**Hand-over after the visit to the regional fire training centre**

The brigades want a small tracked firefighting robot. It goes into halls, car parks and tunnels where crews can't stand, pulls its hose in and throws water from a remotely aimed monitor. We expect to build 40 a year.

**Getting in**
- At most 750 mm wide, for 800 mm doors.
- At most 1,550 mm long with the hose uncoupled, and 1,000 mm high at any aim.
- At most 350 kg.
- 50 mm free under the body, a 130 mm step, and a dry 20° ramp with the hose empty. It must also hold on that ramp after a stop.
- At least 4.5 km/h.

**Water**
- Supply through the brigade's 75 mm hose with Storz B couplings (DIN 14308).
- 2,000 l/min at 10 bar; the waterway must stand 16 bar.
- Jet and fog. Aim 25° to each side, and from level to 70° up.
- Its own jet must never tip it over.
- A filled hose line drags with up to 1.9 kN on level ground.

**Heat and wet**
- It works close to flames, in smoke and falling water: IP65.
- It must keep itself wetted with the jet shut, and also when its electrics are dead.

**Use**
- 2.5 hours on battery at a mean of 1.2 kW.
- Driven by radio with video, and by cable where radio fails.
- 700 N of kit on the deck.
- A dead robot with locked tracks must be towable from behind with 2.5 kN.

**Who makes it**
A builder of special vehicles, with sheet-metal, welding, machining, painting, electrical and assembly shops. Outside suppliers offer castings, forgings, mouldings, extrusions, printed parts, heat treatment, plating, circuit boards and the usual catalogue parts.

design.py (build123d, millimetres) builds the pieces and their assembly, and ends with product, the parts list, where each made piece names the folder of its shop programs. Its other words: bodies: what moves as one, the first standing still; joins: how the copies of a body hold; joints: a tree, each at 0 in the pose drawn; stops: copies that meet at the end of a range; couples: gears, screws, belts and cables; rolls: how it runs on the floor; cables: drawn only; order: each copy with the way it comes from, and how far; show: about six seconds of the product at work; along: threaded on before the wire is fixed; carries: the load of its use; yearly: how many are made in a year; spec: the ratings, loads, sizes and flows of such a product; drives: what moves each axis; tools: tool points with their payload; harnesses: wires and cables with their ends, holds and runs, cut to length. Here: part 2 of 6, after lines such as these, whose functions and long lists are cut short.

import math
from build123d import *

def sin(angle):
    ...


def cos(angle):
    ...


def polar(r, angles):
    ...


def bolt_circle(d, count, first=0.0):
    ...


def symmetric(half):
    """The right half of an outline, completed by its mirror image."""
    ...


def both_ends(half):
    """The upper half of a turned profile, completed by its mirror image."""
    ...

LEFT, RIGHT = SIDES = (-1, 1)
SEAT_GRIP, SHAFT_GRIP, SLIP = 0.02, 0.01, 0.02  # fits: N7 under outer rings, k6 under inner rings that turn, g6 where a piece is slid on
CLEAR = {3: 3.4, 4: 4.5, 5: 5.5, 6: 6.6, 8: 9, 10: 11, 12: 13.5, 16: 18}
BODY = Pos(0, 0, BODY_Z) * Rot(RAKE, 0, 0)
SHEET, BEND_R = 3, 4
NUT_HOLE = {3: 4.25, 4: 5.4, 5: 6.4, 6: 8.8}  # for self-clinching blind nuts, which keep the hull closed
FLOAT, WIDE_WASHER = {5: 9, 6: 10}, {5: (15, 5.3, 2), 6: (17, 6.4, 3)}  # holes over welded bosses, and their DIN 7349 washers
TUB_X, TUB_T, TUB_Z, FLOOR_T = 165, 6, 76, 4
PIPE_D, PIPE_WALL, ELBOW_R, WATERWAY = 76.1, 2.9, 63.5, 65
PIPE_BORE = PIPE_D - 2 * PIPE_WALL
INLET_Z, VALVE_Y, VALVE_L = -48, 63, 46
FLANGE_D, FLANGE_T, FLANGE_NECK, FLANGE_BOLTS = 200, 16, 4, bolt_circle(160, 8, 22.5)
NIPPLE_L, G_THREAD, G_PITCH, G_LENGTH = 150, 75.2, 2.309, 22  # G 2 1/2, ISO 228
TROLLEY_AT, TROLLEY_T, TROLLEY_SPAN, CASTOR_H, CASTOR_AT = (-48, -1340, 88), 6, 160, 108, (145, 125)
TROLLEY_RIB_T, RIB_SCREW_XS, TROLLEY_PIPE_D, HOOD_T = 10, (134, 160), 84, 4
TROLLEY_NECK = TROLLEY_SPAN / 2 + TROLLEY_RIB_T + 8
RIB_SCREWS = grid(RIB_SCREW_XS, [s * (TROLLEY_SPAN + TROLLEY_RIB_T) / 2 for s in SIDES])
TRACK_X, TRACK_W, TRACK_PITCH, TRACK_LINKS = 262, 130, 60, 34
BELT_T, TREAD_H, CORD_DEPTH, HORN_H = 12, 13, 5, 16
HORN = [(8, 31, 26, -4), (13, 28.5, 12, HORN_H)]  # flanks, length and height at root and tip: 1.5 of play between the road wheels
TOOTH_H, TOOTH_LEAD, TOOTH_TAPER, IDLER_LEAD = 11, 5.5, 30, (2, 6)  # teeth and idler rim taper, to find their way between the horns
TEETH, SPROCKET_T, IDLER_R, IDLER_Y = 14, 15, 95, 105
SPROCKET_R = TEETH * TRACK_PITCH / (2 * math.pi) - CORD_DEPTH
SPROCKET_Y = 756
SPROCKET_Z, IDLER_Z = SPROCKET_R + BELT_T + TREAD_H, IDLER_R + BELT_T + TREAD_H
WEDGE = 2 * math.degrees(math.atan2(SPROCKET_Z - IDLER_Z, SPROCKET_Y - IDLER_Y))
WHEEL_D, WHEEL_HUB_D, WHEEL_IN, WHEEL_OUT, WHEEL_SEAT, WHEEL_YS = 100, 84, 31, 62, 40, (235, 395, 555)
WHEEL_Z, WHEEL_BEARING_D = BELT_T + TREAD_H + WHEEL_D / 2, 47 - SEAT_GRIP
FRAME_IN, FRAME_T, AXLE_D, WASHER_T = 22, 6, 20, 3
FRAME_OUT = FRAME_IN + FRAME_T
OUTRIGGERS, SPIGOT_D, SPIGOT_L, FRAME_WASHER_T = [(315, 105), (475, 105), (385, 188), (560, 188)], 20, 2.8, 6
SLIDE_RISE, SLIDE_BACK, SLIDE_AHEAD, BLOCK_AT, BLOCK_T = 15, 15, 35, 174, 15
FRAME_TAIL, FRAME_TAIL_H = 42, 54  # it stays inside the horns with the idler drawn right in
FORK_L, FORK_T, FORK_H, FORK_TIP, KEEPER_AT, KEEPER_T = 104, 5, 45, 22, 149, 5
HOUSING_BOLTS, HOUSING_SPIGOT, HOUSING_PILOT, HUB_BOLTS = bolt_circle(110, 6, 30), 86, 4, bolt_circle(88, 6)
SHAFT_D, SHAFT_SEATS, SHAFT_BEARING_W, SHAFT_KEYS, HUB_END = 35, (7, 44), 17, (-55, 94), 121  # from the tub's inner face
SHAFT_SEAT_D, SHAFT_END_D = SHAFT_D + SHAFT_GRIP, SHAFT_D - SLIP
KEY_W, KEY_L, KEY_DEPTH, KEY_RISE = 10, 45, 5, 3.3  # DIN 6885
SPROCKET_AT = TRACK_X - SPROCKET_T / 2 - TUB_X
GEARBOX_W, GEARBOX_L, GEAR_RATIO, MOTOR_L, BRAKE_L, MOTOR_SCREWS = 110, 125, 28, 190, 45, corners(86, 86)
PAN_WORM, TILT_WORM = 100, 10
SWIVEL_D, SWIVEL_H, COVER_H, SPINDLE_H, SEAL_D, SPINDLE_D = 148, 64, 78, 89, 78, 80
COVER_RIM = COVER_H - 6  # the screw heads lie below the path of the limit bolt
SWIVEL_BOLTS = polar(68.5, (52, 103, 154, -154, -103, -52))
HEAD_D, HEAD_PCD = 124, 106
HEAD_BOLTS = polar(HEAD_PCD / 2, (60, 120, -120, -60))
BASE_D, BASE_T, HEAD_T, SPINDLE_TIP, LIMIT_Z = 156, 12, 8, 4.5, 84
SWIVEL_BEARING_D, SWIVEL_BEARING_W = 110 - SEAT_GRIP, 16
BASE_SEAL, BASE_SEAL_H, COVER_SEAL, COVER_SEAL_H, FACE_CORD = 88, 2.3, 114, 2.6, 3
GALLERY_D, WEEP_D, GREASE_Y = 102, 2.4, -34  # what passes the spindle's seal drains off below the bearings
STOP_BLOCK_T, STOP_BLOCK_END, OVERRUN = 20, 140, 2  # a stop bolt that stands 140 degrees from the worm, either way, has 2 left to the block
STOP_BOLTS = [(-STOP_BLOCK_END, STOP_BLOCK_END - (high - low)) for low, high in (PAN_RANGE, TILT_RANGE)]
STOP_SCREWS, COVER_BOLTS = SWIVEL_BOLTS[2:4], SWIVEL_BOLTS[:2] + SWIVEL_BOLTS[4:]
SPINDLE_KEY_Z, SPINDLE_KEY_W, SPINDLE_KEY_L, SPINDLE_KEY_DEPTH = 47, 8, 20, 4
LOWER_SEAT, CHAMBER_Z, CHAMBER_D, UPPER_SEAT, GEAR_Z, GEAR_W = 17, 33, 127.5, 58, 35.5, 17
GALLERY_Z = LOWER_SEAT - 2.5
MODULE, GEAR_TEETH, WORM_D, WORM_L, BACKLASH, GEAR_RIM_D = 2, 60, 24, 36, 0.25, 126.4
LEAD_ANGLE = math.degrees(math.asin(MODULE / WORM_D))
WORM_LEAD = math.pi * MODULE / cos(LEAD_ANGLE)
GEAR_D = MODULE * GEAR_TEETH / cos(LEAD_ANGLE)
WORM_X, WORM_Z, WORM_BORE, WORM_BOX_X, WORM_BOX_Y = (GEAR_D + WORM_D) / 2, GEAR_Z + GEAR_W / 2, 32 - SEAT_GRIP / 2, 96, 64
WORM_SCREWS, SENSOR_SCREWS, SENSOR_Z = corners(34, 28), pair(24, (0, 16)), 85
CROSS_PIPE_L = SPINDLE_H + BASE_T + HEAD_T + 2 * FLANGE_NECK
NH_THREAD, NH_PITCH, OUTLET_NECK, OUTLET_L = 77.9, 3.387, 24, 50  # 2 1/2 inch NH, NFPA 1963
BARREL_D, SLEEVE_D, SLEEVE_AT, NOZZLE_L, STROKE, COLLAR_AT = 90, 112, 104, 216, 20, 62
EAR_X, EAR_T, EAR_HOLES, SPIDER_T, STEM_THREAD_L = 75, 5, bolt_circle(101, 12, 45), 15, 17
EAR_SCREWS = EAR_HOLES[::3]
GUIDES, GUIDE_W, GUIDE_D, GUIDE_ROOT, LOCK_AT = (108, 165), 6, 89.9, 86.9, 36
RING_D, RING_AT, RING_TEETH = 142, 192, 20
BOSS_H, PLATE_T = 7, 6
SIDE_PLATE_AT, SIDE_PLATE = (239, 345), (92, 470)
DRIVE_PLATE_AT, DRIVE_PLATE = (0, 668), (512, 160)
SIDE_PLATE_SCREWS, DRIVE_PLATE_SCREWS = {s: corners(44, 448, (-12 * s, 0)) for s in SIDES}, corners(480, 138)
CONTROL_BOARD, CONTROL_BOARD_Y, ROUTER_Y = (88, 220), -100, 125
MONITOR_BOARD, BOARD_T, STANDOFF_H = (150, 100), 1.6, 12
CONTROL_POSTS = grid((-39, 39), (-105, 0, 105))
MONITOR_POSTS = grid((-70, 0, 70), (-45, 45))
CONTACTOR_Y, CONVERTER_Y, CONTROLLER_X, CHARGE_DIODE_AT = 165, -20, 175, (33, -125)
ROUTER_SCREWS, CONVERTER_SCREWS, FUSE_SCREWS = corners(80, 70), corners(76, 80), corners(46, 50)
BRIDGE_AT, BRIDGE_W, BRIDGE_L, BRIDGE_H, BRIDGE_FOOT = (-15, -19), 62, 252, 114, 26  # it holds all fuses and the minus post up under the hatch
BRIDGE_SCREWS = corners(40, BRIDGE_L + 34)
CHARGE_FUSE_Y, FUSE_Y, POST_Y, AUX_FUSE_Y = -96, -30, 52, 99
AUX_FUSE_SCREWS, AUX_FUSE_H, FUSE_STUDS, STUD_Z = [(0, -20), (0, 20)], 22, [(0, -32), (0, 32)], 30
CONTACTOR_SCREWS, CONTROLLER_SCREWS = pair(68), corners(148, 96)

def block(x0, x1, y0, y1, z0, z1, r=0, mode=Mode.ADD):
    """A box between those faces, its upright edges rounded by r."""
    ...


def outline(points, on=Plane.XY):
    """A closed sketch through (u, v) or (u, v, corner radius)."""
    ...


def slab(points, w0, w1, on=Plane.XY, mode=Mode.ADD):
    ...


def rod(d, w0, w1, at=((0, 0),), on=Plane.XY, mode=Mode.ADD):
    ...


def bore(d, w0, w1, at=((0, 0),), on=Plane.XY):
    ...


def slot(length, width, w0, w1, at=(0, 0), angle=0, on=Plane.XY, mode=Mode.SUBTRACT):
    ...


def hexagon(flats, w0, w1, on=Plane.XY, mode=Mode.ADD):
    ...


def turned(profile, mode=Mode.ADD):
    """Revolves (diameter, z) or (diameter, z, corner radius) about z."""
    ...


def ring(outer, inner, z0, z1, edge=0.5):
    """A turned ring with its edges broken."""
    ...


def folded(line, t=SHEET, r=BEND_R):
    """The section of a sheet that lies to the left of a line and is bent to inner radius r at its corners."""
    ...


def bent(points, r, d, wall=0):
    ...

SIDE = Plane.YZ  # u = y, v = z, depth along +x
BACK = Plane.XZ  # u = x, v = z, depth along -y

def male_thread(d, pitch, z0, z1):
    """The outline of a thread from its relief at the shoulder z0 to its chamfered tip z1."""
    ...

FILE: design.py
def make_trolley_rib():
    with BuildPart() as p:
        shelf = CASTOR_H + TROLLEY_T - TROLLEY_AT[2]
        slab(symmetric([(35, -60, 25), (112, shelf - TROLLEY_T), (112, shelf), (170, shelf), (170, 58, 5), (30, 72, 60)]), 0, TROLLEY_RIB_T, BACK)
        bore(TROLLEY_PIPE_D + 0.4, 0, TROLLEY_RIB_T, on=BACK)
        for s in SIDES:
            slab([(s * 68, 56, 2), (s * 76, 38, 2), (s * 124, 42, 2), (s * 124, 51, 2)], 0, TROLLEY_RIB_T, BACK, Mode.SUBTRACT)
            slab([(s * 58, 14, 2), (s * 62, -14, 2), (s * 84, 14, 2)], 0, TROLLEY_RIB_T, BACK, Mode.SUBTRACT)
        bore(5, shelf, shelf + 14, [(s * x, -TROLLEY_RIB_T / 2) for s in SIDES for x in RIB_SCREW_XS])
    return p.part


def make_trolley_pipe():
    """It runs through both ribs, so that the couplings on its ends stand free."""
    end = TROLLEY_NECK + G_LENGTH
    with BuildPart() as p:
        turned(both_ends([(TROLLEY_PIPE_D, TROLLEY_NECK), *male_thread(G_THREAD, G_PITCH, TROLLEY_NECK, end), (WATERWAY, end)]))
    return p.part


def make_trolley_hood():
    with BuildPart() as p:
        slab(folded(symmetric([(72, 22), (42, 58)]), HOOD_T, 6), -TROLLEY_SPAN / 2, TROLLEY_SPAN / 2, BACK)
    return p.part


def make_trolley_side():
    with BuildPart() as p:
        slab([(112, -165, 8), (165, -150, 35), (182, -60, 200), (182, 60, 200), (165, 150, 35), (112, 165, 8)], 0, TROLLEY_T)
        slot(84, 36, 0, TROLLEY_T, (147, 0), 90)
        bore(CLEAR[5], 0, TROLLEY_T, RIB_SCREWS)
        bore(CLEAR[10], 0, TROLLEY_T, [(CASTOR_AT[0], s * CASTOR_AT[1]) for s in SIDES])
    return p.part


# Track drive: z runs outward from the tub's inner face


def make_bearing_housing():
    seat, tip = 72 - SEAT_GRIP, -HOUSING_PILOT  # the spigot passes the wall and centres the gearbox
    with BuildPart() as p:
        turned([(74, tip), (HOUSING_SPIGOT - 2, tip), (HOUSING_SPIGOT, tip + 1), (HOUSING_SPIGOT, TUB_T), (130, TUB_T), (130, 17), (128, 18), (88, 18),
                (88, 69), (86, 70), (63, 70), (62, 69.5), (62, 61), (seat, 61), (seat, 7), (75, 7), (75, 4.35), (seat, 4.35), (seat, tip + 1)])
        bore(CLEAR[10], 0, 18, HOUSING_BOLTS)
    return p.part


def make_drive_shaft():
    end, inner, outer = HUB_END - 0.5, SHAFT_SEATS[0] + SHAFT_BEARING_W, SHAFT_SEATS[1]
    with BuildPart() as p:
        turned([(0, -100), (SHAFT_D - 2, -100), (SHAFT_END_D, -99), (SHAFT_END_D, SHAFT_SEATS[0]), (SHAFT_SEAT_D, SHAFT_SEATS[0] + 1), (SHAFT_SEAT_D, inner),
                (42, inner), (42, outer), (SHAFT_SEAT_D, outer), (SHAFT_SEAT_D, outer + SHAFT_BEARING_W - 1), (SHAFT_END_D, outer + SHAFT_BEARING_W),
                (SHAFT_END_D, end - 1), (SHAFT_D - 2, end), (0, end)])
        bore(12, end - 36, end)
        for z in SHAFT_KEYS:  # DIN 6885, 10 x 8
            slot(KEY_L, KEY_W, SHAFT_D / 2 - KEY_DEPTH, SHAFT_D, (0, z), 90, SIDE)
    return p.part


def make_sprocket_hub():
    start = SHAFT_SEATS[1] + SHAFT_BEARING_W
    with BuildPart() as p:
        turned([(SHAFT_D + 2, start), (46, start), (48, start + 1), (48, 73), (108, 73), (110, 74), (110, SPROCKET_AT), (64, SPROCKET_AT),
                (64, HUB_END - 1), (62, HUB_END), (SHAFT_D + 1, HUB_END), (SHAFT_D, HUB_END - 0.5), (SHAFT_D, start + 1)])
        block(0, SHAFT_D / 2 + KEY_RISE, -KEY_W / 2, KEY_W / 2, start, HUB_END, mode=Mode.SUBTRACT)
        bore(10, 73, SPROCKET_AT, HUB_BOLTS)
    return p.part


def sprocket_blank():
    with BuildPart() as p:
        with BuildSketch():
            Circle(SPROCKET_R)
            with PolarLocations(SPROCKET_R, TEETH):
                Polygon((-3, -15), (TOOTH_H, -7), (TOOTH_H, 7), (-3, 15), align=None)
            with PolarLocations(88, TEETH // 2):
                Circle(24, mode=Mode.SUBTRACT)
        extrude(amount=SPROCKET_T)
        bore(64.4, 0, SPROCKET_T)
        bore(CLEAR[10], 0, SPROCKET_T, HUB_BOLTS)
    return p.part


def make_sprocket():
    blank, full = sprocket_blank(), 2 * (SPROCKET_R + TOOTH_H - TOOTH_LEAD)
    ridge = full + SPROCKET_T * cos(TOOTH_TAPER) / sin(TOOTH_TAPER)
    with BuildPart() as p:
        add(blank)
        turned([(0, 0), (full, 0), (ridge, SPROCKET_T / 2), (full, SPROCKET_T), (0, SPROCKET_T)], Mode.INTERSECT)
    return p.part


# Running gear: z runs outward from the middle of the track


def on_slide(s, above=0):
    return (IDLER_Y + s * cos(SLIDE_RISE) - above * sin(SLIDE_RISE), IDLER_Z + s * sin(SLIDE_RISE) + above * cos(SLIDE_RISE))


def make_track_frame():
    through = (-FRAME_T / 2, FRAME_T / 2)
    arches = [point for y in WHEEL_YS[:2] for point in ((y + 28, 52, 8), (y + 52, 76, 8), (y + 108, 76, 8), (y + 132, 52, 8))]
    with BuildPart() as p:
        slab([(*on_slide(-FRAME_TAIL, -FRAME_TAIL_H / 2), 18), (175, 100, 20), (207, 52, 8), *arches, (585, 52, 15), (602, 110, 20), (596, 220, 20), (255, 206, 30),
              (*on_slide(-FRAME_TAIL, FRAME_TAIL_H / 2), 18)], *through, SIDE)
        bore(AXLE_D + 0.2, *through, [(y, WHEEL_Z) for y in WHEEL_YS], SIDE)
        bore(SPIGOT_D + 0.2, *through, OUTRIGGERS, SIDE)
        slot(SLIDE_BACK + SLIDE_AHEAD + AXLE_D, AXLE_D + 0.4, *through, on_slide((SLIDE_AHEAD - SLIDE_BACK) / 2), SLIDE_RISE, SIDE)
        slot(110, 40, *through, (472, 168), 0, SIDE)
        slot(62, 11, *through, on_slide((KEEPER_AT + KEEPER_T + BLOCK_AT) / 2), SLIDE_RISE + 90, SIDE)  # for the spanner
        for at, t in ((BLOCK_AT, BLOCK_T), (KEEPER_AT, KEEPER_T)):
            seat = Plane((0, *on_slide(at + t / 2)), x_dir=(0, cos(SLIDE_RISE), sin(SLIDE_RISE)), z_dir=(1, 0, 0))
            slab(symmetric([(t / 2 + 0.1, -12.1), (t / 2 + 0.1, 12.1)]), *through, seat, Mode.SUBTRACT)
    return p.part


def make_frame_spacer():
    tip = FRAME_IN + SPIGOT_L
    half = [(CLEAR[12], tip), (SPIGOT_D - 1, tip), (SPIGOT_D, tip - 0.5), (SPIGOT_D, FRAME_IN), (34, FRAME_IN)]
    with BuildPart() as p:
        turned(both_ends(half))
    return p.part


def make_wheel_axle():
    end = WHEEL_SEAT + 13.5
    half = [(0, end), (AXLE_D - 2, end), (AXLE_D - SLIP, end - 1), (AXLE_D - SLIP, FRAME_IN), (28, FRAME_IN)]
    with BuildPart() as p:
        turned(both_ends(half))
        bore(10, end - 26, end)
        bore(10, -end, 26 - end)
    return p.part


def make_wheel_spacer():
    with BuildPart() as p:
        ring(27, AXLE_D + 0.2, FRAME_OUT, WHEEL_SEAT)
    return p.part


def make_road_wheel():
    a, b, clip, seat = WHEEL_IN, WHEEL_OUT, WHEEL_SEAT + 14, WHEEL_BEARING_D
    with BuildPart() as p:
        turned([(41, a), (WHEEL_HUB_D - 2, a), (WHEEL_HUB_D, a + 1), (WHEEL_HUB_D, b - 1), (WHEEL_HUB_D - 2, b), (53, b), (seat, b - 3),
                (seat, clip + 1.85), (49.5, clip + 1.85), (49.5, clip), (seat, clip), (seat, WHEEL_SEAT), (41, WHEEL_SEAT)])
    return p.part


def make_tyre():
    with BuildPart() as p:
        turned([(WHEEL_HUB_D, WHEEL_IN + 1), (WHEEL_D, WHEEL_IN + 1, 3), (WHEEL_D, WHEEL_OUT - 1, 3), (WHEEL_HUB_D, WHEEL_OUT - 1)])
    return p.part


def make_axle_washer():
    with BuildPart() as p:
        rod(28, 0, WASHER_T)
        bore(10.5, 0, WASHER_T)
    return p.part


def make_hub_washer():
    with BuildPart() as p:
        rod(56, 0, TUB_T)
        bore(CLEAR[12], 0, TUB_T)
    return p.part


def make_idler():
    half = [(41, 1.5), (WHEEL_BEARING_D, 1.5), (WHEEL_BEARING_D, 15), (48, 15.5), (62, 15.5), (76, 8), (2 * (IDLER_R - IDLER_LEAD[1]), 8), (2 * IDLER_R, 8 - IDLER_LEAD[0])]
    with BuildPart() as p:
        turned(both_ends(half))
    return p.part


IDLER_AXLE_END = FRAME_OUT + 0.3


def make_idler_axle():
    end = IDLER_AXLE_END
    with BuildPart() as p:
        turned([(0, -end), (AXLE_D - 1, -end), (AXLE_D - SLIP, 0.5 - end), (AXLE_D - SLIP, end - 0.5), (AXLE_D - 1, end), (0, end)])
        bore(10, end - 25, end)
        bore(10, -end, 25 - end)
    return p.part


def make_idler_fork():
    x = FRAME_IN - 0.5
    with BuildPart() as p:
        slab(folded([(x, -FORK_TIP), (x, FORK_L + FORK_T), (-x, FORK_L + FORK_T), (-x, -FORK_TIP)], FORK_T, FORK_T), -FORK_H / 2, FORK_H / 2)
        bore(AXLE_D + 0.2, -x, x, on=SIDE)
    return p.part


def cross_plate(t):
    """A plate tenoned into both track frames. The tension nut pushes the idler out against one and draws it in against the other."""
    slab(symmetric([(FRAME_IN, -20), (FRAME_IN, -12), (FRAME_OUT, -12), (FRAME_OUT, 12), (FRAME_IN, 12), (FRAME_IN, 20)]), 0, t)
    bore(16.5, 0, t)


def make_tension_block():
    with BuildPart() as p:
        cross_plate(BLOCK_T)
    return p.part


def make_nut_keeper():
    with BuildPart() as p:
        cross_plate(KEEPER_T)
    return p.part


# Swivel, the same for pan and tilt: the water runs along z, the worm lies on the +x side


def seal_spigot(tip, d):
    """The outline of a spigot from its tip, with the groove of a 72 x 3.5 O-ring."""
    return [(diameter, tip + z) for diameter, z in ((d - 1.4, 0), (d, 0.7), (d, 2.6), (72.2, 2.6), (72.2, 7.4), (d, 7.4))]


BASE_BACK = [(BASE_D, 1 - BASE_T), (BASE_D - 2, -BASE_T), (PIPE_D, -BASE_T), (PIPE_D, -BASE_T - FLANGE_NECK), (PIPE_BORE, -BASE_T - FLANGE_NECK), (WATERWAY, -8)]
BASE_PILOT, BASE_LAND = (SEAL_D - 0.1, SPINDLE_TIP - 0.4), (BASE_SEAL - 1.6, BASE_SEAL_H - 0.3)


def make_base_flange():
    """Face, land, pilot and threads are milled after its seams are welded."""
    (pilot, tip), (land_d, land) = BASE_PILOT, BASE_LAND
    with BuildPart() as p:
        turned([(WATERWAY, tip), (pilot - 0.8, tip), (pilot, tip - 0.4), (pilot, land), (land_d, land), (land_d, 0), (BASE_D - 1, 0), (BASE_D, -0.5), *BASE_BACK])
        bore(6, -BASE_T, 0, SWIVEL_BOLTS)
    return p.part


def make_head_flange():
    with BuildPart() as p:
        turned([(WATERWAY, -10), *seal_spigot(-10, SEAL_D - 0.1), (SEAL_D - 0.1, 0), (HEAD_D - 1, 0), (HEAD_D, 0.5), (HEAD_D, HEAD_T - 1), (HEAD_D - 2, HEAD_T),
                (PIPE_D, HEAD_T), (PIPE_D, HEAD_T + FLANGE_NECK), (PIPE_BORE, HEAD_T + FLANGE_NECK), (WATERWAY, 4)])
        bore(CLEAR[8], 0, HEAD_T, HEAD_BOLTS)
    return p.part


def make_swivel_housing():
    with BuildPart() as p:
        with BuildSketch() as plan:
            Circle(SWIVEL_D / 2)
            Rectangle(WORM_BOX_X, 2 * WORM_BOX_Y, align=(Align.MIN, Align.CENTER))
            fillet([v for v in plan.vertices() if 0 < v.X < WORM_BOX_X - 1], 12)
            fillet(plan.vertices().group_by(Axis.X)[-1], 2)
        extrude(amount=SWIVEL_H)
        turned([(0, 0), (BASE_SEAL + 2 * FACE_CORD, 0), (BASE_SEAL + 2 * FACE_CORD, BASE_SEAL_H), (SEAL_D + 0.6, BASE_SEAL_H), (SEAL_D, BASE_SEAL_H + 0.3),
                (SEAL_D, GALLERY_Z - 1), (SEAL_D + 2, GALLERY_Z), (GALLERY_D, GALLERY_Z), (GALLERY_D, LOWER_SEAT),
                (SWIVEL_BEARING_D, LOWER_SEAT), (SWIVEL_BEARING_D, CHAMBER_Z - 0.5), (SWIVEL_BEARING_D + 1, CHAMBER_Z), (CHAMBER_D, CHAMBER_Z),
                (CHAMBER_D, SWIVEL_H - 0.5), (CHAMBER_D + 1, SWIVEL_H), (0, SWIVEL_H)], Mode.SUBTRACT)
        bore(CLEAR[6], 0, SWIVEL_H, SWIVEL_BOLTS)
        bore(WORM_BORE, -WORM_BOX_Y, WORM_BOX_Y, [(WORM_X, WORM_Z)], BACK)
        for a, b in ((-WORM_BOX_Y, 14 - WORM_BOX_Y), (WORM_BOX_Y - 14, WORM_BOX_Y)):
            bore(4, a, b, [(WORM_X + u, WORM_Z + v) for u, v in WORM_SCREWS], BACK)
        bore(4, WORM_BOX_X - 14, WORM_BOX_X, SENSOR_SCREWS, SIDE)
        bore(6, WORM_X, WORM_BOX_X, [(GREASE_Y, WORM_Z)], SIDE)
        bore(WEEP_D, GALLERY_D / 2 - 1, SWIVEL_D / 2, [(0, GALLERY_Z)], BACK)  # at the gallery's floor, clear of the bearing's shoulder
    return p.part


COVER_SEAL_Z = SPINDLE_H - 10 - COVER_SEAL_H


def make_swivel_cover():
    shoulder = UPPER_SEAT + SWIVEL_BEARING_W
    with BuildPart() as p:
        turned([(111, UPPER_SEAT), (CHAMBER_D - 2, UPPER_SEAT), (CHAMBER_D - 0.06, UPPER_SEAT + 1), (CHAMBER_D - 0.06, SWIVEL_H), (SWIVEL_D, SWIVEL_H),
                (SWIVEL_D, COVER_RIM - 0.5), (SWIVEL_D - 1, COVER_RIM), (HEAD_D, COVER_RIM), (HEAD_D, COVER_SEAL_Z), (COVER_SEAL, COVER_SEAL_Z), (COVER_SEAL, COVER_H),
                (GALLERY_D, COVER_H), (GALLERY_D, shoulder), (SWIVEL_BEARING_D, shoulder), (SWIVEL_BEARING_D, UPPER_SEAT + 0.5)])
        bore(CLEAR[6], SWIVEL_H, COVER_H, SWIVEL_BOLTS)
    return p.part


def make_stop_block():
    """A sector on the cover's rim; the heads of the spindle's two stop bolts meet its ends."""
    with BuildPart() as p:
        with BuildSketch():
            Circle(84)
            Circle(HEAD_D / 2 + 0.5, mode=Mode.SUBTRACT)
            Polygon((0, 0), *polar(150, (STOP_BLOCK_END + OVERRUN, -STOP_BLOCK_END - OVERRUN)), align=None, mode=Mode.INTERSECT)
            for s in SIDES:
                Rectangle(200, CAP_HEAD[6][0], rotation=s * (STOP_BLOCK_END + OVERRUN), mode=Mode.SUBTRACT)
        extrude(amount=STOP_BLOCK_T)
        bore(CLEAR[6], 0, STOP_BLOCK_T, STOP_SCREWS)
    return p.part


def make_spindle():
    neck, head, seat, wheel_seat = UPPER_SEAT + SWIVEL_BEARING_W, SPINDLE_H - 10, SPINDLE_D + SHAFT_GRIP, SPINDLE_D - SLIP
    with BuildPart() as p:
        turned([(WATERWAY, SPINDLE_TIP), *seal_spigot(SPINDLE_TIP, SEAL_D - 0.3), (SEAL_D - 0.3, LOWER_SEAT - 1), (seat, LOWER_SEAT),
                (seat, CHAMBER_Z - 0.1), (76.5, CHAMBER_Z - 0.1), (76.5, GEAR_Z), (wheel_seat, GEAR_Z), (wheel_seat, UPPER_SEAT), (seat, UPPER_SEAT + 1),
                (seat, neck), (88, neck), (88, head),
                (HEAD_D, head), (HEAD_D, SPINDLE_H - 0.5), (HEAD_D - 1, SPINDLE_H), (SEAL_D + 2, SPINDLE_H), (SEAL_D, SPINDLE_H - 1.5),
                (SEAL_D, head - 0.5), (WATERWAY, head - 0.5)])
        bore(8, head, SPINDLE_H, bolt_circle(HEAD_PCD, 6, -TILT_WORM))
        slot(SPINDLE_KEY_L, SPINDLE_KEY_W, SPINDLE_D / 2 - SPINDLE_KEY_DEPTH, SPINDLE_D, (0, SPINDLE_KEY_Z), 90, SIDE)  # DIN 6885, 8 x 7
        for a in sorted({0, *STOP_BOLTS[0], *STOP_BOLTS[1]}):
            bore(6, HEAD_D / 2 - 12, HEAD_D, [(0, LIMIT_Z)], SIDE.rotated((0, 0, a)))
    return p.part


GEAR_TOP, GEAR_BORE = UPPER_SEAT - GEAR_Z, SPINDLE_D + 0.05  # the wheel passes over the lower bearing seat
GEAR_HUB = [(100, GEAR_W), (100, GEAR_TOP - 1.5), (91, GEAR_TOP), (SPINDLE_D + 1, GEAR_TOP), (GEAR_BORE, GEAR_TOP - 0.5)]


def throat(z):
    """How far the teeth stand out at that height, to wrap round the worm and bear on it along a line."""
    return (z - GEAR_W / 2) ** 2 / WORM_D


GEAR_TIP_D = GEAR_D + 2 * MODULE
THROAT_W = math.sqrt(2 * WORM_D * (GEAR_RIM_D - GEAR_TIP_D))


def tooth_gap(z):
    """The section of the gap between two involute teeth."""
    pressure = math.atan(math.tan(math.radians(20)) / cos(LEAD_ANGLE))
    base = GEAR_D / 2 * math.cos(pressure)
    involute = lambda a: math.tan(a) - a
    half = (WORM_LEAD / 2 + BACKLASH - 2 * throat(z) * math.tan(pressure)) / GEAR_D - involute(pressure)
    middle = 180 / GEAR_TEETH + math.degrees((2 * z - GEAR_W) * sin(LEAD_ANGLE) / cos(LEAD_ANGLE) / GEAR_D)
    radii = [GEAR_D / 2 + throat(z) + k * MODULE for k in (-1.25, -0.2, 1.1)]
    a, b = ([polar(r, [middle + s * math.degrees(half + involute(math.acos(base / r)))])[0] for r in radii] for s in SIDES)
    with BuildSketch(Plane.XY.offset(z), mode=Mode.PRIVATE) as gap:
        with BuildLine():
            ThreePointArc(*a)
            Line(a[2], b[2])
            ThreePointArc(*b[::-1])
            Line(b[0], a[0])
        make_face()
    return gap.sketch


def make_worm_wheel():
    gap = loft([tooth_gap(z) for z in (-0.5, GEAR_W / 4, GEAR_W / 2, 3 * GEAR_W / 4, GEAR_W + 0.5)])
    edges = [(GEAR_RIM_D / 2, (GEAR_W + s * THROAT_W) / 2) for s in SIDES]
    with BuildPart() as p:
        turned([(GEAR_BORE, 0), (GEAR_RIM_D, 0), (GEAR_RIM_D, GEAR_W), *GEAR_HUB])
        with BuildSketch(Plane.XZ):
            with BuildLine():
                ThreePointArc(edges[0], (GEAR_TIP_D / 2, GEAR_W / 2), edges[1])
                Polyline(edges[1], (GEAR_RIM_D, GEAR_W / 2), edges[0])
            make_face()
        revolve(axis=Axis.Z, mode=Mode.SUBTRACT)
        with PolarLocations(0, GEAR_TEETH):
            add(gap, mode=Mode.SUBTRACT)
        block(0, SPINDLE_D / 2 + KEY_RISE, -SPINDLE_KEY_W / 2, SPINDLE_KEY_W / 2, 0, UPPER_SEAT, mode=Mode.SUBTRACT)
    return p.part


WORM_TIP, WORM_ROOT = WORM_D + 2 * MODULE, WORM_D - 2.5 * MODULE
WORM_GAP = WORM_LEAD / 2 - 2.5 * MODULE * sin(20) / cos(20)
WORM_SEAT, WORM_END, WORM_FLAT, WORM_FLAT_X = WORM_BOX_Y - 10, WORM_BOX_Y + 20, WORM_BOX_Y + 6, 4
WORM_NECK, WORM_JOURNAL = 17, 12.01  # the journal is 12 m5
RELIEF_D, RELIEF_W = 10.4, 1.5  # run-out for the grinding wheel, round for the quench
WORM_BLANK = both_ends([(0, WORM_END), (9, WORM_END), (9.97, WORM_END - 0.5), (9.97, WORM_BOX_Y + 0.5), (WORM_JOURNAL, WORM_BOX_Y - 0.5),
                        (WORM_JOURNAL, WORM_SEAT), (WORM_NECK, WORM_SEAT), (WORM_NECK, WORM_L / 2 + 0.8), (WORM_NECK + 1.6, WORM_L / 2), (WORM_TIP, WORM_L / 2)])


def make_worm():
    rise = WORM_TIP / 2 + 0.5 - WORM_ROOT / 2
    flare = WORM_GAP / 2 + rise * sin(20) / cos(20)
    gap = outline([(WORM_ROOT / 2, -WORM_GAP / 2), (WORM_ROOT / 2 + rise, -flare), (WORM_ROOT / 2 + rise, flare), (WORM_ROOT / 2, WORM_GAP / 2)], Plane.XZ)
    groove = sweep(gap, Helix(WORM_LEAD, WORM_LEAD, WORM_D / 2), is_frenet=True)
    with BuildPart() as p:
        turned(WORM_BLANK)
        for k in range(-4, 4):
            add(Pos(0, 0, k * WORM_LEAD) * groove, mode=Mode.SUBTRACT)
        with BuildSketch(Plane.XZ):
            with Locations(*[((RELIEF_D + WORM_NECK) / 2, s * (WORM_SEAT + RELIEF_W / 2)) for s in SIDES]):
                SlotOverall(WORM_NECK, RELIEF_W)
        revolve(axis=Axis.Z, mode=Mode.SUBTRACT)
        block(WORM_FLAT_X, 6, -6, 6, WORM_FLAT, WORM_END, mode=Mode.SUBTRACT)
        block(WORM_FLAT_X, 6, -6, 6, -WORM_END, -WORM_FLAT, mode=Mode.SUBTRACT)
    return p.part


def make_worm_cap():
    with BuildPart() as p:
        block(-22, 22, -19, 19, 0, FLOOR_T, r=4)
        bore(21, 0, FLOOR_T)
        bore(CLEAR[4], 0, FLOOR_T, WORM_SCREWS)
    return p.part


def make_sensor_plate():
    with BuildPart() as p:
        slab(symmetric([(20, 8, 4), (20, 26, 4), (12, SENSOR_Z + 12, 8)]), 0, SHEET, SIDE)
        bore(CLEAR[4], 0, SHEET, SENSOR_SCREWS, SIDE)
        bore(12, 0, SHEET, [(0, SENSOR_Z)], SIDE)
    return p.part


def make_cross_pipe():
    with BuildPart() as p:
        rod(PIPE_D, 0, CROSS_PIPE_L)
        bore(PIPE_BORE, 0, CROSS_PIPE_L)
    return p.part


# Nozzle: z runs along the jet from the end of the outlet elbow


def make_outlet_nipple():
    with BuildPart() as p:
        turned([(PIPE_BORE, 0), (PIPE_D, 0), (PIPE_D, 14), (88, 20), (88, OUTLET_NECK), *male_thread(NH_THREAD, NH_PITCH, OUTLET_NECK, OUTLET_L), (WATERWAY, OUTLET_L), (WATERWAY, 10)])
    return p.part


NOZZLE_GASKET, NOZZLE_BORE, SPIDER_D, MOUTH_D = 3, 62, 68, 73
SPIDER_AT = OUTLET_L + 0.8 * NOZZLE_GASKET  # the gasket is squeezed by a fifth between nipple and body
SLEEVE_SEAL_AT, MOUTH_AT = 160, 176
BAFFLE_LIFT = 5.8  # leaves a ring gap of 760 mm2, which passes 2,000 l/min at 10 bar


def make_nozzle_body():
    seat, d, relief = SPIDER_AT + SPIDER_T, BARREL_D - 0.4, SPIDER_AT - 6
    grooves = sorted([(SLEEVE_SEAL_AT - 2.4, 4.8, 84)] + [(z, GUIDE_W, GUIDE_ROOT) for z in GUIDES])
    with BuildPart() as p:
        turned([(NH_THREAD + 2, 26), (96, 26), (98, 27), (98, 44), (SLEEVE_D - 1, 46), (SLEEVE_D, 46.5), (SLEEVE_D, COLLAR_AT - 0.5), (SLEEVE_D - 1, COLLAR_AT), (d, COLLAR_AT),
                *[at for z, w, root in grooves for at in ((d, z), (root, z), (root, z + w), (d, z + w))], (d, MOUTH_AT - 2), (d - 2, MOUTH_AT),
                (MOUTH_D, MOUTH_AT), (NOZZLE_BORE, MOUTH_AT - (MOUTH_D - NOZZLE_BORE) / 2), (NOZZLE_BORE, seat), (SPIDER_D, seat), (SPIDER_D, SPIDER_AT),
                (79, SPIDER_AT), (79, relief), (NH_THREAD, relief), (NH_THREAD, 27)])
        bore(4, COLLAR_AT - 12, COLLAR_AT, EAR_SCREWS)
        bore(5, 0, SLEEVE_D, [(0, LOCK_AT)], BACK)
    return p.part


def make_spider():
    with BuildPart() as p:
        with BuildSketch():
            Circle(12)
            with PolarLocations(SPIDER_D / 4, 3):
                Rectangle(SPIDER_D / 2, 8)
            fillet(vertices().filter_by(lambda v: math.hypot(v.X, v.Y) < 13 and v.Y), 5)
            Circle(SPIDER_D / 2 - 0.2, mode=Mode.INTERSECT)
        extrude(amount=SPIDER_T)
        bore(12, 0, SPIDER_T)
    return p.part


def make_nozzle_gasket():
    with BuildPart() as p:
        rod(77.5, 0, NOZZLE_GASKET)
        bore(NOZZLE_BORE + 1, 0, NOZZLE_GASKET)
    return p.part


def make_baffle():
    seat, head = SPIDER_AT + SPIDER_T, MOUTH_AT + BAFFLE_LIFT
    tip = seat - STEM_THREAD_L
    with BuildPart() as p:
        turned([(0, tip), (9.5, tip), (12, tip + 1.25), (12, seat - 3), (9.5, seat - 3), (9.5, seat), (20, seat), (20, head - (MOUTH_D - 20) / 2),
                (MOUTH_D, head), (MOUTH_D, head + 4), (MOUTH_D - 2, head + 5), (0, head + 5)])
    return p.part


def make_sleeve():
    with BuildPart() as p:
        turned([(BARREL_D + 2, SLEEVE_AT), (SLEEVE_D - 1, SLEEVE_AT), (SLEEVE_D, SLEEVE_AT + 0.5), (SLEEVE_D, RING_AT - 10), (124, RING_AT - 4), (124, RING_AT),
                (116, RING_AT), (116, NOZZLE_L - 7), (114, NOZZLE_L - 6), (110, NOZZLE_L - 6), (BARREL_D, NOZZLE_L - 16), (BARREL_D, SLEEVE_AT + 2)])
        bore(4, SLEEVE_AT, SLEEVE_AT + 12, EAR_SCREWS)
    return p.part


def make_fog_ring():
    with BuildPart() as p:
        turned([(116.3, RING_AT), (RING_D, RING_AT, 3), (RING_D, NOZZLE_L, 3), (116.3, NOZZLE_L)])
        with Locations((0, 0, NOZZLE_L)), PolarLocations(64, RING_TEETH):
            Box(20, 9, 12, mode=Mode.SUBTRACT)
        bore(6, RING_AT, RING_AT + 4, bolt_circle(131, RING_TEETH))
    return p.part


def nozzle_ear(holes):
    """A ring round the barrel, with an ear for the actuator."""
    rod(SLEEVE_D, 0, EAR_T)
    block(40, EAR_X + 18, -20, 20, 0, EAR_T, r=8)
    bore(BARREL_D + 0.6, 0, EAR_T)
    bore(CLEAR[4], 0, EAR_T, holes)


def make_actuator_plate():
    with BuildPart() as p:
        nozzle_ear(EAR_HOLES)  # it goes on in steps of 30 degrees, wherever the barrel comes tight
        bore(12, 0, EAR_T, [(EAR_X, 0)])
        bore(CLEAR[4], 0, EAR_T, [(EAR_X, -13), (EAR_X, 13)])
    return p.part


def make_sleeve_plate():
    with BuildPart() as p:
        nozzle_ear(EAR_SCREWS)
        bore(CLEAR[6], 0, EAR_T, [(EAR_X, 0)])
    return p.part


# Electrics

STANDOFF_HOLE = 4.2


def shifted(spots, x, y):
    return [(u + x, v + y) for u, v in spots]


def mounting_plate(size, screws):
    block(-size[0] / 2, size[0] / 2, -size[1] / 2, size[1] / 2, -PLATE_T, 0, r=5)
    bore(FLOAT[5], -PLATE_T, 0, screws)


def make_control_plate():
    with BuildPart() as p:
        mounting_plate(SIDE_PLATE, SIDE_PLATE_SCREWS[LEFT])
        bore(STANDOFF_HOLE, -PLATE_T, 0, shifted(CONTROL_POSTS, 0, CONTROL_BOARD_Y))
        bore(4, -PLATE_T, 0, shifted(ROUTER_SCREWS, 0, ROUTER_Y))
    return p.part


def make_power_plate():
    with BuildPart() as p:
        mounting_plate(SIDE_PLATE, SIDE_PLATE_SCREWS[RIGHT])
        bore(4, -PLATE_T, 0, shifted(BRIDGE_SCREWS, *BRIDGE_AT) + shifted(CONVERTER_SCREWS, 0, CONVERTER_Y))
        bore(4, -PLATE_T, 0, shifted(CONTACTOR_SCREWS, 0, CONTACTOR_Y) + shifted(AUX_FUSE_SCREWS, *CHARGE_DIODE_AT))
    return p.part


BRIDGE_NUTS = shifted(FUSE_SCREWS, 0, FUSE_Y) + [(v, y) for y in (CHARGE_FUSE_Y, POST_Y, AUX_FUSE_Y) for u, v in AUX_FUSE_SCREWS]

def make_fuse_bridge():
    leg, under = -BRIDGE_L / 2 + SHEET, BRIDGE_H - SHEET
    with BuildPart() as p:
        slab(folded(symmetric([(-BRIDGE_L / 2 - BRIDGE_FOOT, 0), (leg, 0), (leg, under)])), -BRIDGE_W / 2, BRIDGE_W / 2, SIDE)
        bore(CLEAR[4], 0, SHEET, BRIDGE_SCREWS)
        bore(NUT_HOLE[4], under, BRIDGE_H, BRIDGE_NUTS)
    return p.part


def make_drive_plate():
    with BuildPart() as p:
        mounting_plate(DRIVE_PLATE, DRIVE_PLATE_SCREWS)
        bore(STANDOFF_HOLE, -PLATE_T, 0, MONITOR_POSTS)
        bore(4, -PLATE_T, 0, [at for s in SIDES for at in shifted(CONTROLLER_SCREWS, s * CONTROLLER_X, 0)])
    return p.part


def bare_board(size, posts):
    block(-size[0] / 2, size[0] / 2, -size[1] / 2, size[1] / 2, 0, BOARD_T)
    bore(3.2, 0, BOARD_T, posts)


def make_control_board():
    with BuildPart() as p:
        bare_board(CONTROL_BOARD, CONTROL_POSTS)
    return p.part


def make_monitor_board():
    with BuildPart() as p:
        bare_board(MONITOR_BOARD, MONITOR_POSTS)
    return p.part


# Standard parts

CAP_HEAD = {3: (5.5, 2.5), 4: (7, 3), 5: (8.5, 4), 6: (10, 5), 8: (13, 6), 10: (16, 8)}
BUTTON_HEAD = {3: (5.7, 1.65, 2), 4: (7.6, 2.2, 2.5), 5: (9.5, 2.75, 3), 6: (10.5, 3.3, 4), 8: (14, 4.4, 5)}
HEX_HEAD = {8: (13, 5.3), 10: (16, 6.4), 12: (18, 7.5), 16: (24, 10)}


def make_screw(name):
    """A screw by its standard name, such as ISO4762 M4x12."""
    standard, size = name.split()
    d, length = map(int, size[1:].split("x"))
    with BuildPart() as p:
        rod(d, -length, 0)
        if standard == "ISO4017":
            hexagon(HEX_HEAD[d][0], 0, HEX_HEAD[d][1])
        elif standard == "ISO4026":
            hexagon(d / 2, -d / 2, 0, mode=Mode.SUBTRACT)
        elif standard == "ISO4762":
            rod(CAP_HEAD[d][0], 0, d)
            hexagon(CAP_HEAD[d][1], 0.45 * d, d, mode=Mode.SUBTRACT)
        else:
            head, high, key = BUTTON_HEAD[d]
            turned([(0, 0), (head, 0), (head, 0.15 * high), (0.9 * head, 0.4 * high), (0.42 * head, high), (0, high)])
            hexagon(key, 0.4 * high, high, mode=Mode.SUBTRACT)
    return p.part


def make_nut(d, flats, high):
    with BuildPart() as p:
        hexagon(flats, 0, high)
        bore(d, 0, high)
    return p.part


BLIND_NUT, NUT_SUNK = {3: (6.35, 9.6, 6.3), 4: (6.35, 11.2, 8.1), 5: (7.95, 11.2, 8.1), 6: (11.1, 14.3, 8.8)}, SHEET - 1.4  # body, length, depth of the hole


def make_blind_nut(d):
    """z = 0 is the sheet's outer face."""
    body, length, depth = BLIND_NUT[d]  # without the knurl and undercut by which it holds
    with BuildPart() as p:
        rod(NUT_HOLE[d], -SHEET, -NUT_SUNK)
        rod(body, -NUT_SUNK - length, -SHEET)
        bore(d, -NUT_SUNK - depth, 0)
    return p.part


def make_tension_nut():
    with BuildPart() as p:
        hexagon(24, 0, 14.8)
        turned([(0, 14.8), (22.6, 14.8), (22.6, 18), (19.2, 19.6), (0, 19.6)])
        bore(16, 0, 19.6)
    return p.part


def make_ring(outer, inner, width):
    """A bearing ring, shim or shaft seal."""
    with BuildPart() as p:
        rod(outer, 0, width)
        bore(inner, 0, width)
    return p.part


def make_circlip(outer, inner, width):
    with BuildPart() as p:
        rod(outer, 0, width)
        bore(inner, 0, width)
        block(-outer, 0, -4, 4, 0, width, mode=Mode.SUBTRACT)
    return p.part


def make_o_ring(inner, cord):
    with BuildPart() as p:
        Torus((inner + cord) / 2, cord / 2)
    return p.part


def make_key(width, high, length):
    with BuildPart() as p:
        slot(length, width, 0, high, angle=90, on=SIDE, mode=Mode.ADD)
    return p.part


def make_elbow(angle):
    """A butt-weld elbow that starts along z and turns toward +x."""
    with BuildPart() as p:
        with BuildSketch():
            Circle(PIPE_D / 2)
            Circle(PIPE_BORE / 2, mode=Mode.SUBTRACT)
        revolve(axis=Axis((ELBOW_R, 0, 0), (0, 1, 0)), revolution_arc=angle)
    return p.part


def make_tension_rod():
    with BuildPart() as p:
        rod(16, -100, 0)
    return p.part


def make_gland(thread, grip, high):
    with BuildPart() as p:
        turned([(grip, -9), (thread, -9), (thread, 6), (thread + 4, 6), (thread + 4, high, thread / 4), (grip, high)])
        hexagon(thread + 4, 0, 4)
        bore(grip, 0, 4)
    return p.part


def make_vent():
    with BuildPart() as p:
        rod(12, -9, 0)
        hexagon(17, 0, 6)
    return p.part


def make_breather():
    """A drain with a sintered filter: water leaves by the cross hole at the level of the floor, and none comes in."""
    with BuildPart() as p:
        rod(12, -11, 0)
        hexagon(17, 0, 8)
        bore(6, -11, 6)
        bore(2.5, -10, 10, [(0, -SHEET - 1.25), (0, 4)], BACK)
    return p.part


def make_breather_nut():
    with BuildPart() as p:
        hexagon(17, 0, 7)
        bore(12, 0, 7)
        with PolarLocations(0, 3, 90, 180):
            Box(20, 3, 5, mode=Mode.SUBTRACT)
    return p.part


def make_screw_plug(thread, length, head, high, key):
    with BuildPart() as p:
        turned([(0, -length), (thread, -length), (thread, 0), (head, 0), (head, high, high / 2), (0, high)])
        hexagon(key, high - 3, high, mode=Mode.SUBTRACT)
    return p.part


def make_coupler(thread, flats, high):
    """A bulkhead coupler, with a socket on each side of its sheet."""
    with BuildPart() as p:
        rod(thread, -high, high)
        hexagon(flats, 0, 3)
    return p.part


def make_grease_nipple():
    with BuildPart() as p:
        turned([(0, -5.5), (6, -5.5), (6, 3), (4.5, 4), (4.5, 5.5), (6.5, 7), (4, 10), (0, 10)])
        hexagon(7, 0, 3)
    return p.part


MOUNT_H = 9


def make_tie_mount():
    with BuildPart() as p:
        block(-12, 12, -9, 9, 0, 2, r=2)
        block(-6, 6, -3, 3, 2, MOUNT_H)
        block(-3, 3, -3, 3, 2, 6, mode=Mode.SUBTRACT)
    return p.part


def make_tie_bridge():
    with BuildPart() as p:
        slab(symmetric([(4, MOUNT_H - 4, 1), (4, 0), (10, 0), (10, MOUNT_H, 3)]), -SHEET / 2, SHEET / 2, BACK)
    return p.part


# Bought units: running gear and drives


def belt_section(out):
    """The side view of the belt's loop, so far outside its inner face."""
    with BuildSketch(SIDE, mode=Mode.PRIVATE) as sketch:
        with BuildLine():
            front = CenterArc((SPROCKET_Y, SPROCKET_Z), SPROCKET_R + out, -90, 180 + WEDGE)
            rear = CenterArc((IDLER_Y, IDLER_Z), IDLER_R + out, 90 + WEDGE, 180 - WEDGE)
            Line(front @ 1, rear @ 0)
            Line(rear @ 1, front @ 0)
        make_face()
    return sketch.sketch


def belt_station(link):
    """The place on the belt's inner face so many links on from the sprocket's lowest tooth; z points into the loop."""
    span, s = SPROCKET_Y - IDLER_Y, link * TRACK_PITCH
    for y, z, r, start, wrap in ((SPROCKET_Y, SPROCKET_Z, SPROCKET_R, 0, 180 + WEDGE), (IDLER_Y, IDLER_Z, IDLER_R, 180 + WEDGE, 180 - WEDGE)):
        arc = math.radians(wrap) * (r + CORD_DEPTH)
        if s <= arc + span:
            return Pos(0, y, z) * Rot(start + wrap * min(s / arc, 1), 0, 0) * Pos(0, max(s - arc, 0), -r)
        s -= arc + span


def make_track():
    edge, depth = TRACK_W / 2, BELT_T + TREAD_H
    with BuildPart() as link:
        for s in SIDES:
            for grow, z in ((5, 4 - BELT_T), (0, -depth)):
                half = [(10 - grow / 2, 16 + grow), (32, 12 + grow), (edge, 19 + grow)]
                add(outline([(s * x, 5 * s + y) for x, y in half] + [(s * x, 5 * s - y) for x, y in reversed(half)], Plane.XY.offset(z)))
            loft(ruled=True)
            for inner, outer, length, z in HORN:
                with BuildSketch(Plane.XY.offset(z)), Locations((s * (inner + outer) / 2, 0)):
                    Rectangle(outer - inner, length)
            loft(ruled=True)
    with BuildPart() as p:
        extrude(belt_section(BELT_T), amount=edge, both=True)
        extrude(belt_section(0), amount=edge, both=True, mode=Mode.SUBTRACT)
        with Locations(*[belt_station(k + 0.5) for k in range(TRACK_LINKS)]):
            add(link.part)
        with Locations(*[belt_station(k) for k in range(TRACK_LINKS)]):
            Box(17, 32, 2 * BELT_T + 2, mode=Mode.SUBTRACT)
        extrude(belt_section(depth), amount=edge, both=True, mode=Mode.INTERSECT)
    return p.part


def make_gearbox_case():
    mid = -GEARBOX_W / 2
    with BuildPart() as p:
        slab([(-55, -GEARBOX_L), (55, -GEARBOX_L), (55, -90, 10), (70, -65, 10), (70, 70, 40), (-70, 70, 40), (-70, -65, 10), (-55, -90, 10)], -GEARBOX_W, 0)
        turned([(0, 5 - GEARBOX_W), (50.1, 5 - GEARBOX_W), (50.1, -90), (116, -90), (116, -24), (50.1, -24), (50.1, 0), (0, 0)], Mode.SUBTRACT)
        bore(32.1, 0, GEARBOX_L, [(0, mid)], BACK)
        bore(52.1, 69.9, 100.1, [(0, mid)], BACK)
        bore(60, GEARBOX_L - 3, GEARBOX_L, [(0, mid)], BACK)
        turned([(0, 0), (HOUSING_SPIGOT + 2, 0), (HOUSING_SPIGOT + 0.04, -1), (HOUSING_SPIGOT + 0.04, -HOUSING_PILOT - 1), (0, -HOUSING_PILOT - 1)], Mode.SUBTRACT)
        bore(10, -20, 0, HOUSING_BOLTS)
        bore(8, GEARBOX_L - 18, GEARBOX_L, shifted(MOTOR_SCREWS, 0, mid), BACK)
    return p.part


def make_gearbox_output():
    with BuildPart() as p:
        rod(50, 5.1 - GEARBOX_W, -1)
        rod(108, -89.9, -72)
        rod(58, -30, -24.1)
        turned([(0, -1), (SHAFT_D + 4, -1), (SHAFT_D, -3), (SHAFT_D, -GEARBOX_W), (0, -GEARBOX_W)], Mode.SUBTRACT)
        block(0, SHAFT_D / 2 + KEY_RISE, -KEY_W / 2, KEY_W / 2, -GEARBOX_W, 0, mode=Mode.SUBTRACT)
    return p.part


def flatted(d, flat, z0, z1, mode=Mode.ADD):
    """A shaft end, or its socket, with one flat."""
    with BuildSketch(Plane.XY.offset(z0), mode=Mode.PRIVATE) as sketch:
        Circle(d / 2)
        with Locations((flat + d / 2, 0)):
            Rectangle(d, d, mode=Mode.SUBTRACT)
    extrude(sketch.sketch, amount=z1 - z0, mode=mode)


def make_gearbox_input():
    with BuildPart() as p:
        rod(32, 30 - GEARBOX_L, -4)
        rod(52, 70 - GEARBOX_L, 100 - GEARBOX_L)
        flatted(19, 8, -40, -4, Mode.SUBTRACT)
    return p.part


def make_motor_stator():
    with BuildPart() as p:
        block(-53, 53, -53, 53, 0, 12, r=6)
        rod(59.95, -2.5, 0)
        rod(104, 12, MOTOR_L)
        block(-24, 24, 40, 66, 120, 170)
        bore(66, 20, MOTOR_L - 20)
        bore(19.1, -3, MOTOR_L)
        bore(CLEAR[8], 0, 12, MOTOR_SCREWS)
        bore(6, MOTOR_L - 14, MOTOR_L, bolt_circle(86, 3))
    return p.part


def make_motor_rotor():
    with BuildPart() as p:
        flatted(19, 8, -40, -4)
        rod(19, -4, MOTOR_L)
        rod(64, 20.1, MOTOR_L - 20.1)
        flatted(19, 8, MOTOR_L, MOTOR_L + 14)
        rod(10, MOTOR_L + 14, MOTOR_L + BRAKE_L + 18)
    return p.part


def make_brake_magnet():
    with BuildPart() as p:
        ring(100, 22, 0, BRAKE_L, 1)
        bore(74, 0, 9)
        bore(CLEAR[6], 0, BRAKE_L, bolt_circle(86, 3))
        bore(4, BRAKE_L - 10, BRAKE_L, bolt_circle(64, 2, 90))
    return p.part


def make_brake_disc():
    with BuildPart() as p:
        rod(72, 0.2, 8.8)
        flatted(19, 8, 0, 9, Mode.SUBTRACT)
    return p.part


def make_encoder():
    with BuildPart() as p:
        rod(54, 0, 28)
        slot(74, 14, 0, 3, angle=90, mode=Mode.ADD)
        bore(10.1, 0, 20)
        bore(CLEAR[4], 0, 3, bolt_circle(64, 2, 90))
    return p.part


GEARMOTOR_L, GRUB_Z = 135, 13


def make_gearmotor_case():
    with BuildPart() as p:
        block(-22, 22, -19, 19, 0, FLOOR_T, r=4)
        turned([(0, FLOOR_T), (35, FLOOR_T), (35, 60), (36, 60), (36, GEARMOTOR_L, 3), (0, GEARMOTOR_L)])
        bore(21, 0, 30)
        bore(CLEAR[4], 0, FLOOR_T, WORM_SCREWS)
    return p.part


def make_gearmotor_output():
    with BuildPart() as p:
        rod(20.9, 6, 29.9)
        flatted(10, 4, 6, 21, Mode.SUBTRACT)
    return p.part


def make_handwheel():
    with BuildPart() as p:
        rod(18, 6, 20)
        rod(44, 20, 32)
        bore(12, 20, 32, bolt_circle(48, 6))
        flatted(10, WORM_FLAT_X, 6, 20, Mode.SUBTRACT)
        bore(4, WORM_FLAT_X, 9, [(0, GRUB_Z)], SIDE)
    return p.part


def make_actuator_case():
    with BuildPart() as p:
        block(-17, 17, -19, 19, -100, 0, r=8)
        bore(16.1, -22 - STROKE, -14)
        bore(10.1, -14, 0)
        bore(4, -10, 0, [(0, -13), (0, 13)])
    return p.part


ROD_END = SLEEVE_AT - EAR_T - COLLAR_AT


def make_actuator_rod():
    with BuildPart() as p:
        rod(16, -22, -14)
        rod(10, -14, ROD_END)
        bore(6, ROD_END - 14, ROD_END)
    return p.part


# Bought units: water


def make_valve_body():
    """Wafer butterfly valve with its quarter-turn actuator; the water runs along y."""
    with BuildPart() as p:
        block(-55, 55, -48, 58, 146, 258, r=16)
        fillet(p.edges().group_by(Axis.Z)[-1] + p.edges().group_by(Axis.Z)[0], 9)
        block(-57, 57, -50, 60, 188, 196, r=18)
        slab(symmetric([(35, 161, 2), (35, 181, 2)]), 47, 49, BACK)  # rating plate
        slab(symmetric([(38, 200, 4), (38, 247, 4)]), 47, 49.5, BACK)
        rod(24, -72, -54, [(-10, 172)], SIDE)
        rod(8, 54, 76, [(-24, 168), (-24, 156)], SIDE)
        rod(138, -VALVE_L / 2, VALVE_L / 2, on=BACK)
        rod(36, 60, 136)
        rod(65, 136, 146)
        bore(80, -VALVE_L, VALVE_L, on=BACK)
        bore(14.1, -55, 170)
    return p.part


def make_valve_disc():
    with BuildPart() as p:
        Sphere(39.95)
        block(-4, 4, -40, 40, -40, 40, mode=Mode.INTERSECT)
        rod(14, -54.9, 169.9)
    return p.part


STORZ_FACE, SUPPLY_FACE, STORZ_END, HOSE_D, HOSE_BORE, TAIL_L = 62, 42, 130, 85, 75, 55


def make_storz_inlet():
    """The fixed half, Storz B (DIN 14308), with its guard disc; z = 0 is the shoulder of the nipple."""
    with BuildPart() as p:
        turned([(G_THREAD, 0), (160, 0, 3), (160, 22, 5), (112, 30), (112, 38), (120, 38, 2), (120, STORZ_FACE), (WATERWAY, STORZ_FACE), (WATERWAY, G_LENGTH), (G_THREAD, G_LENGTH)])
        with Locations((0, 0, 30)), PolarLocations(62, 4):
            Box(16, 9, 14)
        rod(7, 37, 40, [(0, 65)])  # the head of its locking screw
    return p.part


def hose_tail(z):
    """The outline of a hose tail inside its ferrule, from the outside in."""
    return [(94, z + TAIL_L), (HOSE_D, z + TAIL_L), (HOSE_D, z), (HOSE_BORE, z), (HOSE_BORE, z + TAIL_L), (WATERWAY, z + TAIL_L)]


def make_storz_hose_half():
    with BuildPart() as p:
        turned([(WATERWAY, STORZ_FACE), (116, STORZ_FACE), (120, STORZ_FACE + 2), (120, 88, 4), (100, 92), (100, STORZ_END - 8, 2), (90, STORZ_END - 8), (90, STORZ_END - 4),
                (94, STORZ_END - 4), *hose_tail(STORZ_END)])
        with Locations((0, 0, 100)), PolarLocations(52, 4, 45):
            Box(10, 8, 24)
    return p.part


JOINT_L = 62


def make_hose_joint():
    """The leader hose's tail with its swivel nut, G 2 1/2; z = 0 is the shoulder of the trolley's pipe."""
    with BuildPart() as p:
        turned([(WATERWAY, G_LENGTH), (G_THREAD, G_LENGTH), (G_THREAD, 0), (112, 0, 2), (112, 44, 6), (90, 50), (90, JOINT_L - 4), (94, JOINT_L - 4), *hose_tail(JOINT_L)])
        with Locations((0, 0, 22)), PolarLocations(58, 4, 45):
            Box(12, 9, 28)
    return p.part


def make_supply_coupling():  # the brigade's hose that couples to it is left off
    """The fixed half, Storz B (DIN 14308), 89 between its claws."""
    with BuildPart() as p:
        turned([(G_THREAD, 0), (112, 0, 2), (112, 14), (120, 18), (120, SUPPLY_FACE, 2), (106, SUPPLY_FACE), (106, SUPPLY_FACE - 14), (89, SUPPLY_FACE - 14), (89, SUPPLY_FACE),
                (WATERWAY, SUPPLY_FACE), (WATERWAY, G_LENGTH), (G_THREAD, G_LENGTH)])
        claw = outline([(44.5, -14), (49, -14), (49, 7), (52.5, 7), (52.5, 12), (44.5, 12)], Plane((0, 0, SUPPLY_FACE), x_dir=(1, 0, 0), z_dir=(0, -1, 0)))
        for a in (-15, 165):
            revolve(Rot(0, 0, a) * claw, Axis.Z, 30)
    return p.part


NIPPLE_Y = VALVE_Y - VALVE_L / 2 - FLANGE_T - FLANGE_NECK
NIPPLE = BODY * Pos(0, NIPPLE_Y, INLET_Z) * Rot(90, 0, 0)
STORZ = NIPPLE * Pos(0, 0, NIPPLE_L - G_LENGTH)
TROLLEY = Pos(*TROLLEY_AT)
HOSE_JOINT, SUPPLY = (TROLLEY * Rot(turn, 0, 0) * Pos(0, 0, TROLLEY_NECK) for turn in (-90, 90))


def make_leader_hose():
    seat = TROLLEY_NECK + JOINT_L
    line = [STORZ * Pos(0, 0, STORZ_END), STORZ * Pos(0, 0, 620), TROLLEY * Pos(0, seat + 170, 0), TROLLEY * Pos(0, seat, 0)]
    with BuildPart() as p:
        bent([at.position for at in line], 900, HOSE_D, (HOSE_D - HOSE_BORE) / 2)
    return p.part


CASTOR_D, CASTOR_TRAIL = 80, 28


def make_castor_fork():
    axle = (-CASTOR_TRAIL, CASTOR_D / 2)
    with BuildPart() as p:
        slab([(-40, 30, 8), (-16, 30, 8), (24, 94), (-30, 94)], -21, 21, SIDE)
        block(-18, 18, -50, 50, 0, 90, mode=Mode.SUBTRACT)
        rod(54, 94, 99.9)
        rod(10, -25, 25, [axle], SIDE)
        bore(24.1, 90, CASTOR_H)
    return p.part


def make_castor_head():
    with BuildPart() as p:
        turned([(0, 86), (32, 86), (32, 89.9), (24, 89.9), (24, 100), (54, 100), (54, CASTOR_H), (0, CASTOR_H)])
        bore(10, 94, CASTOR_H)
    return p.part
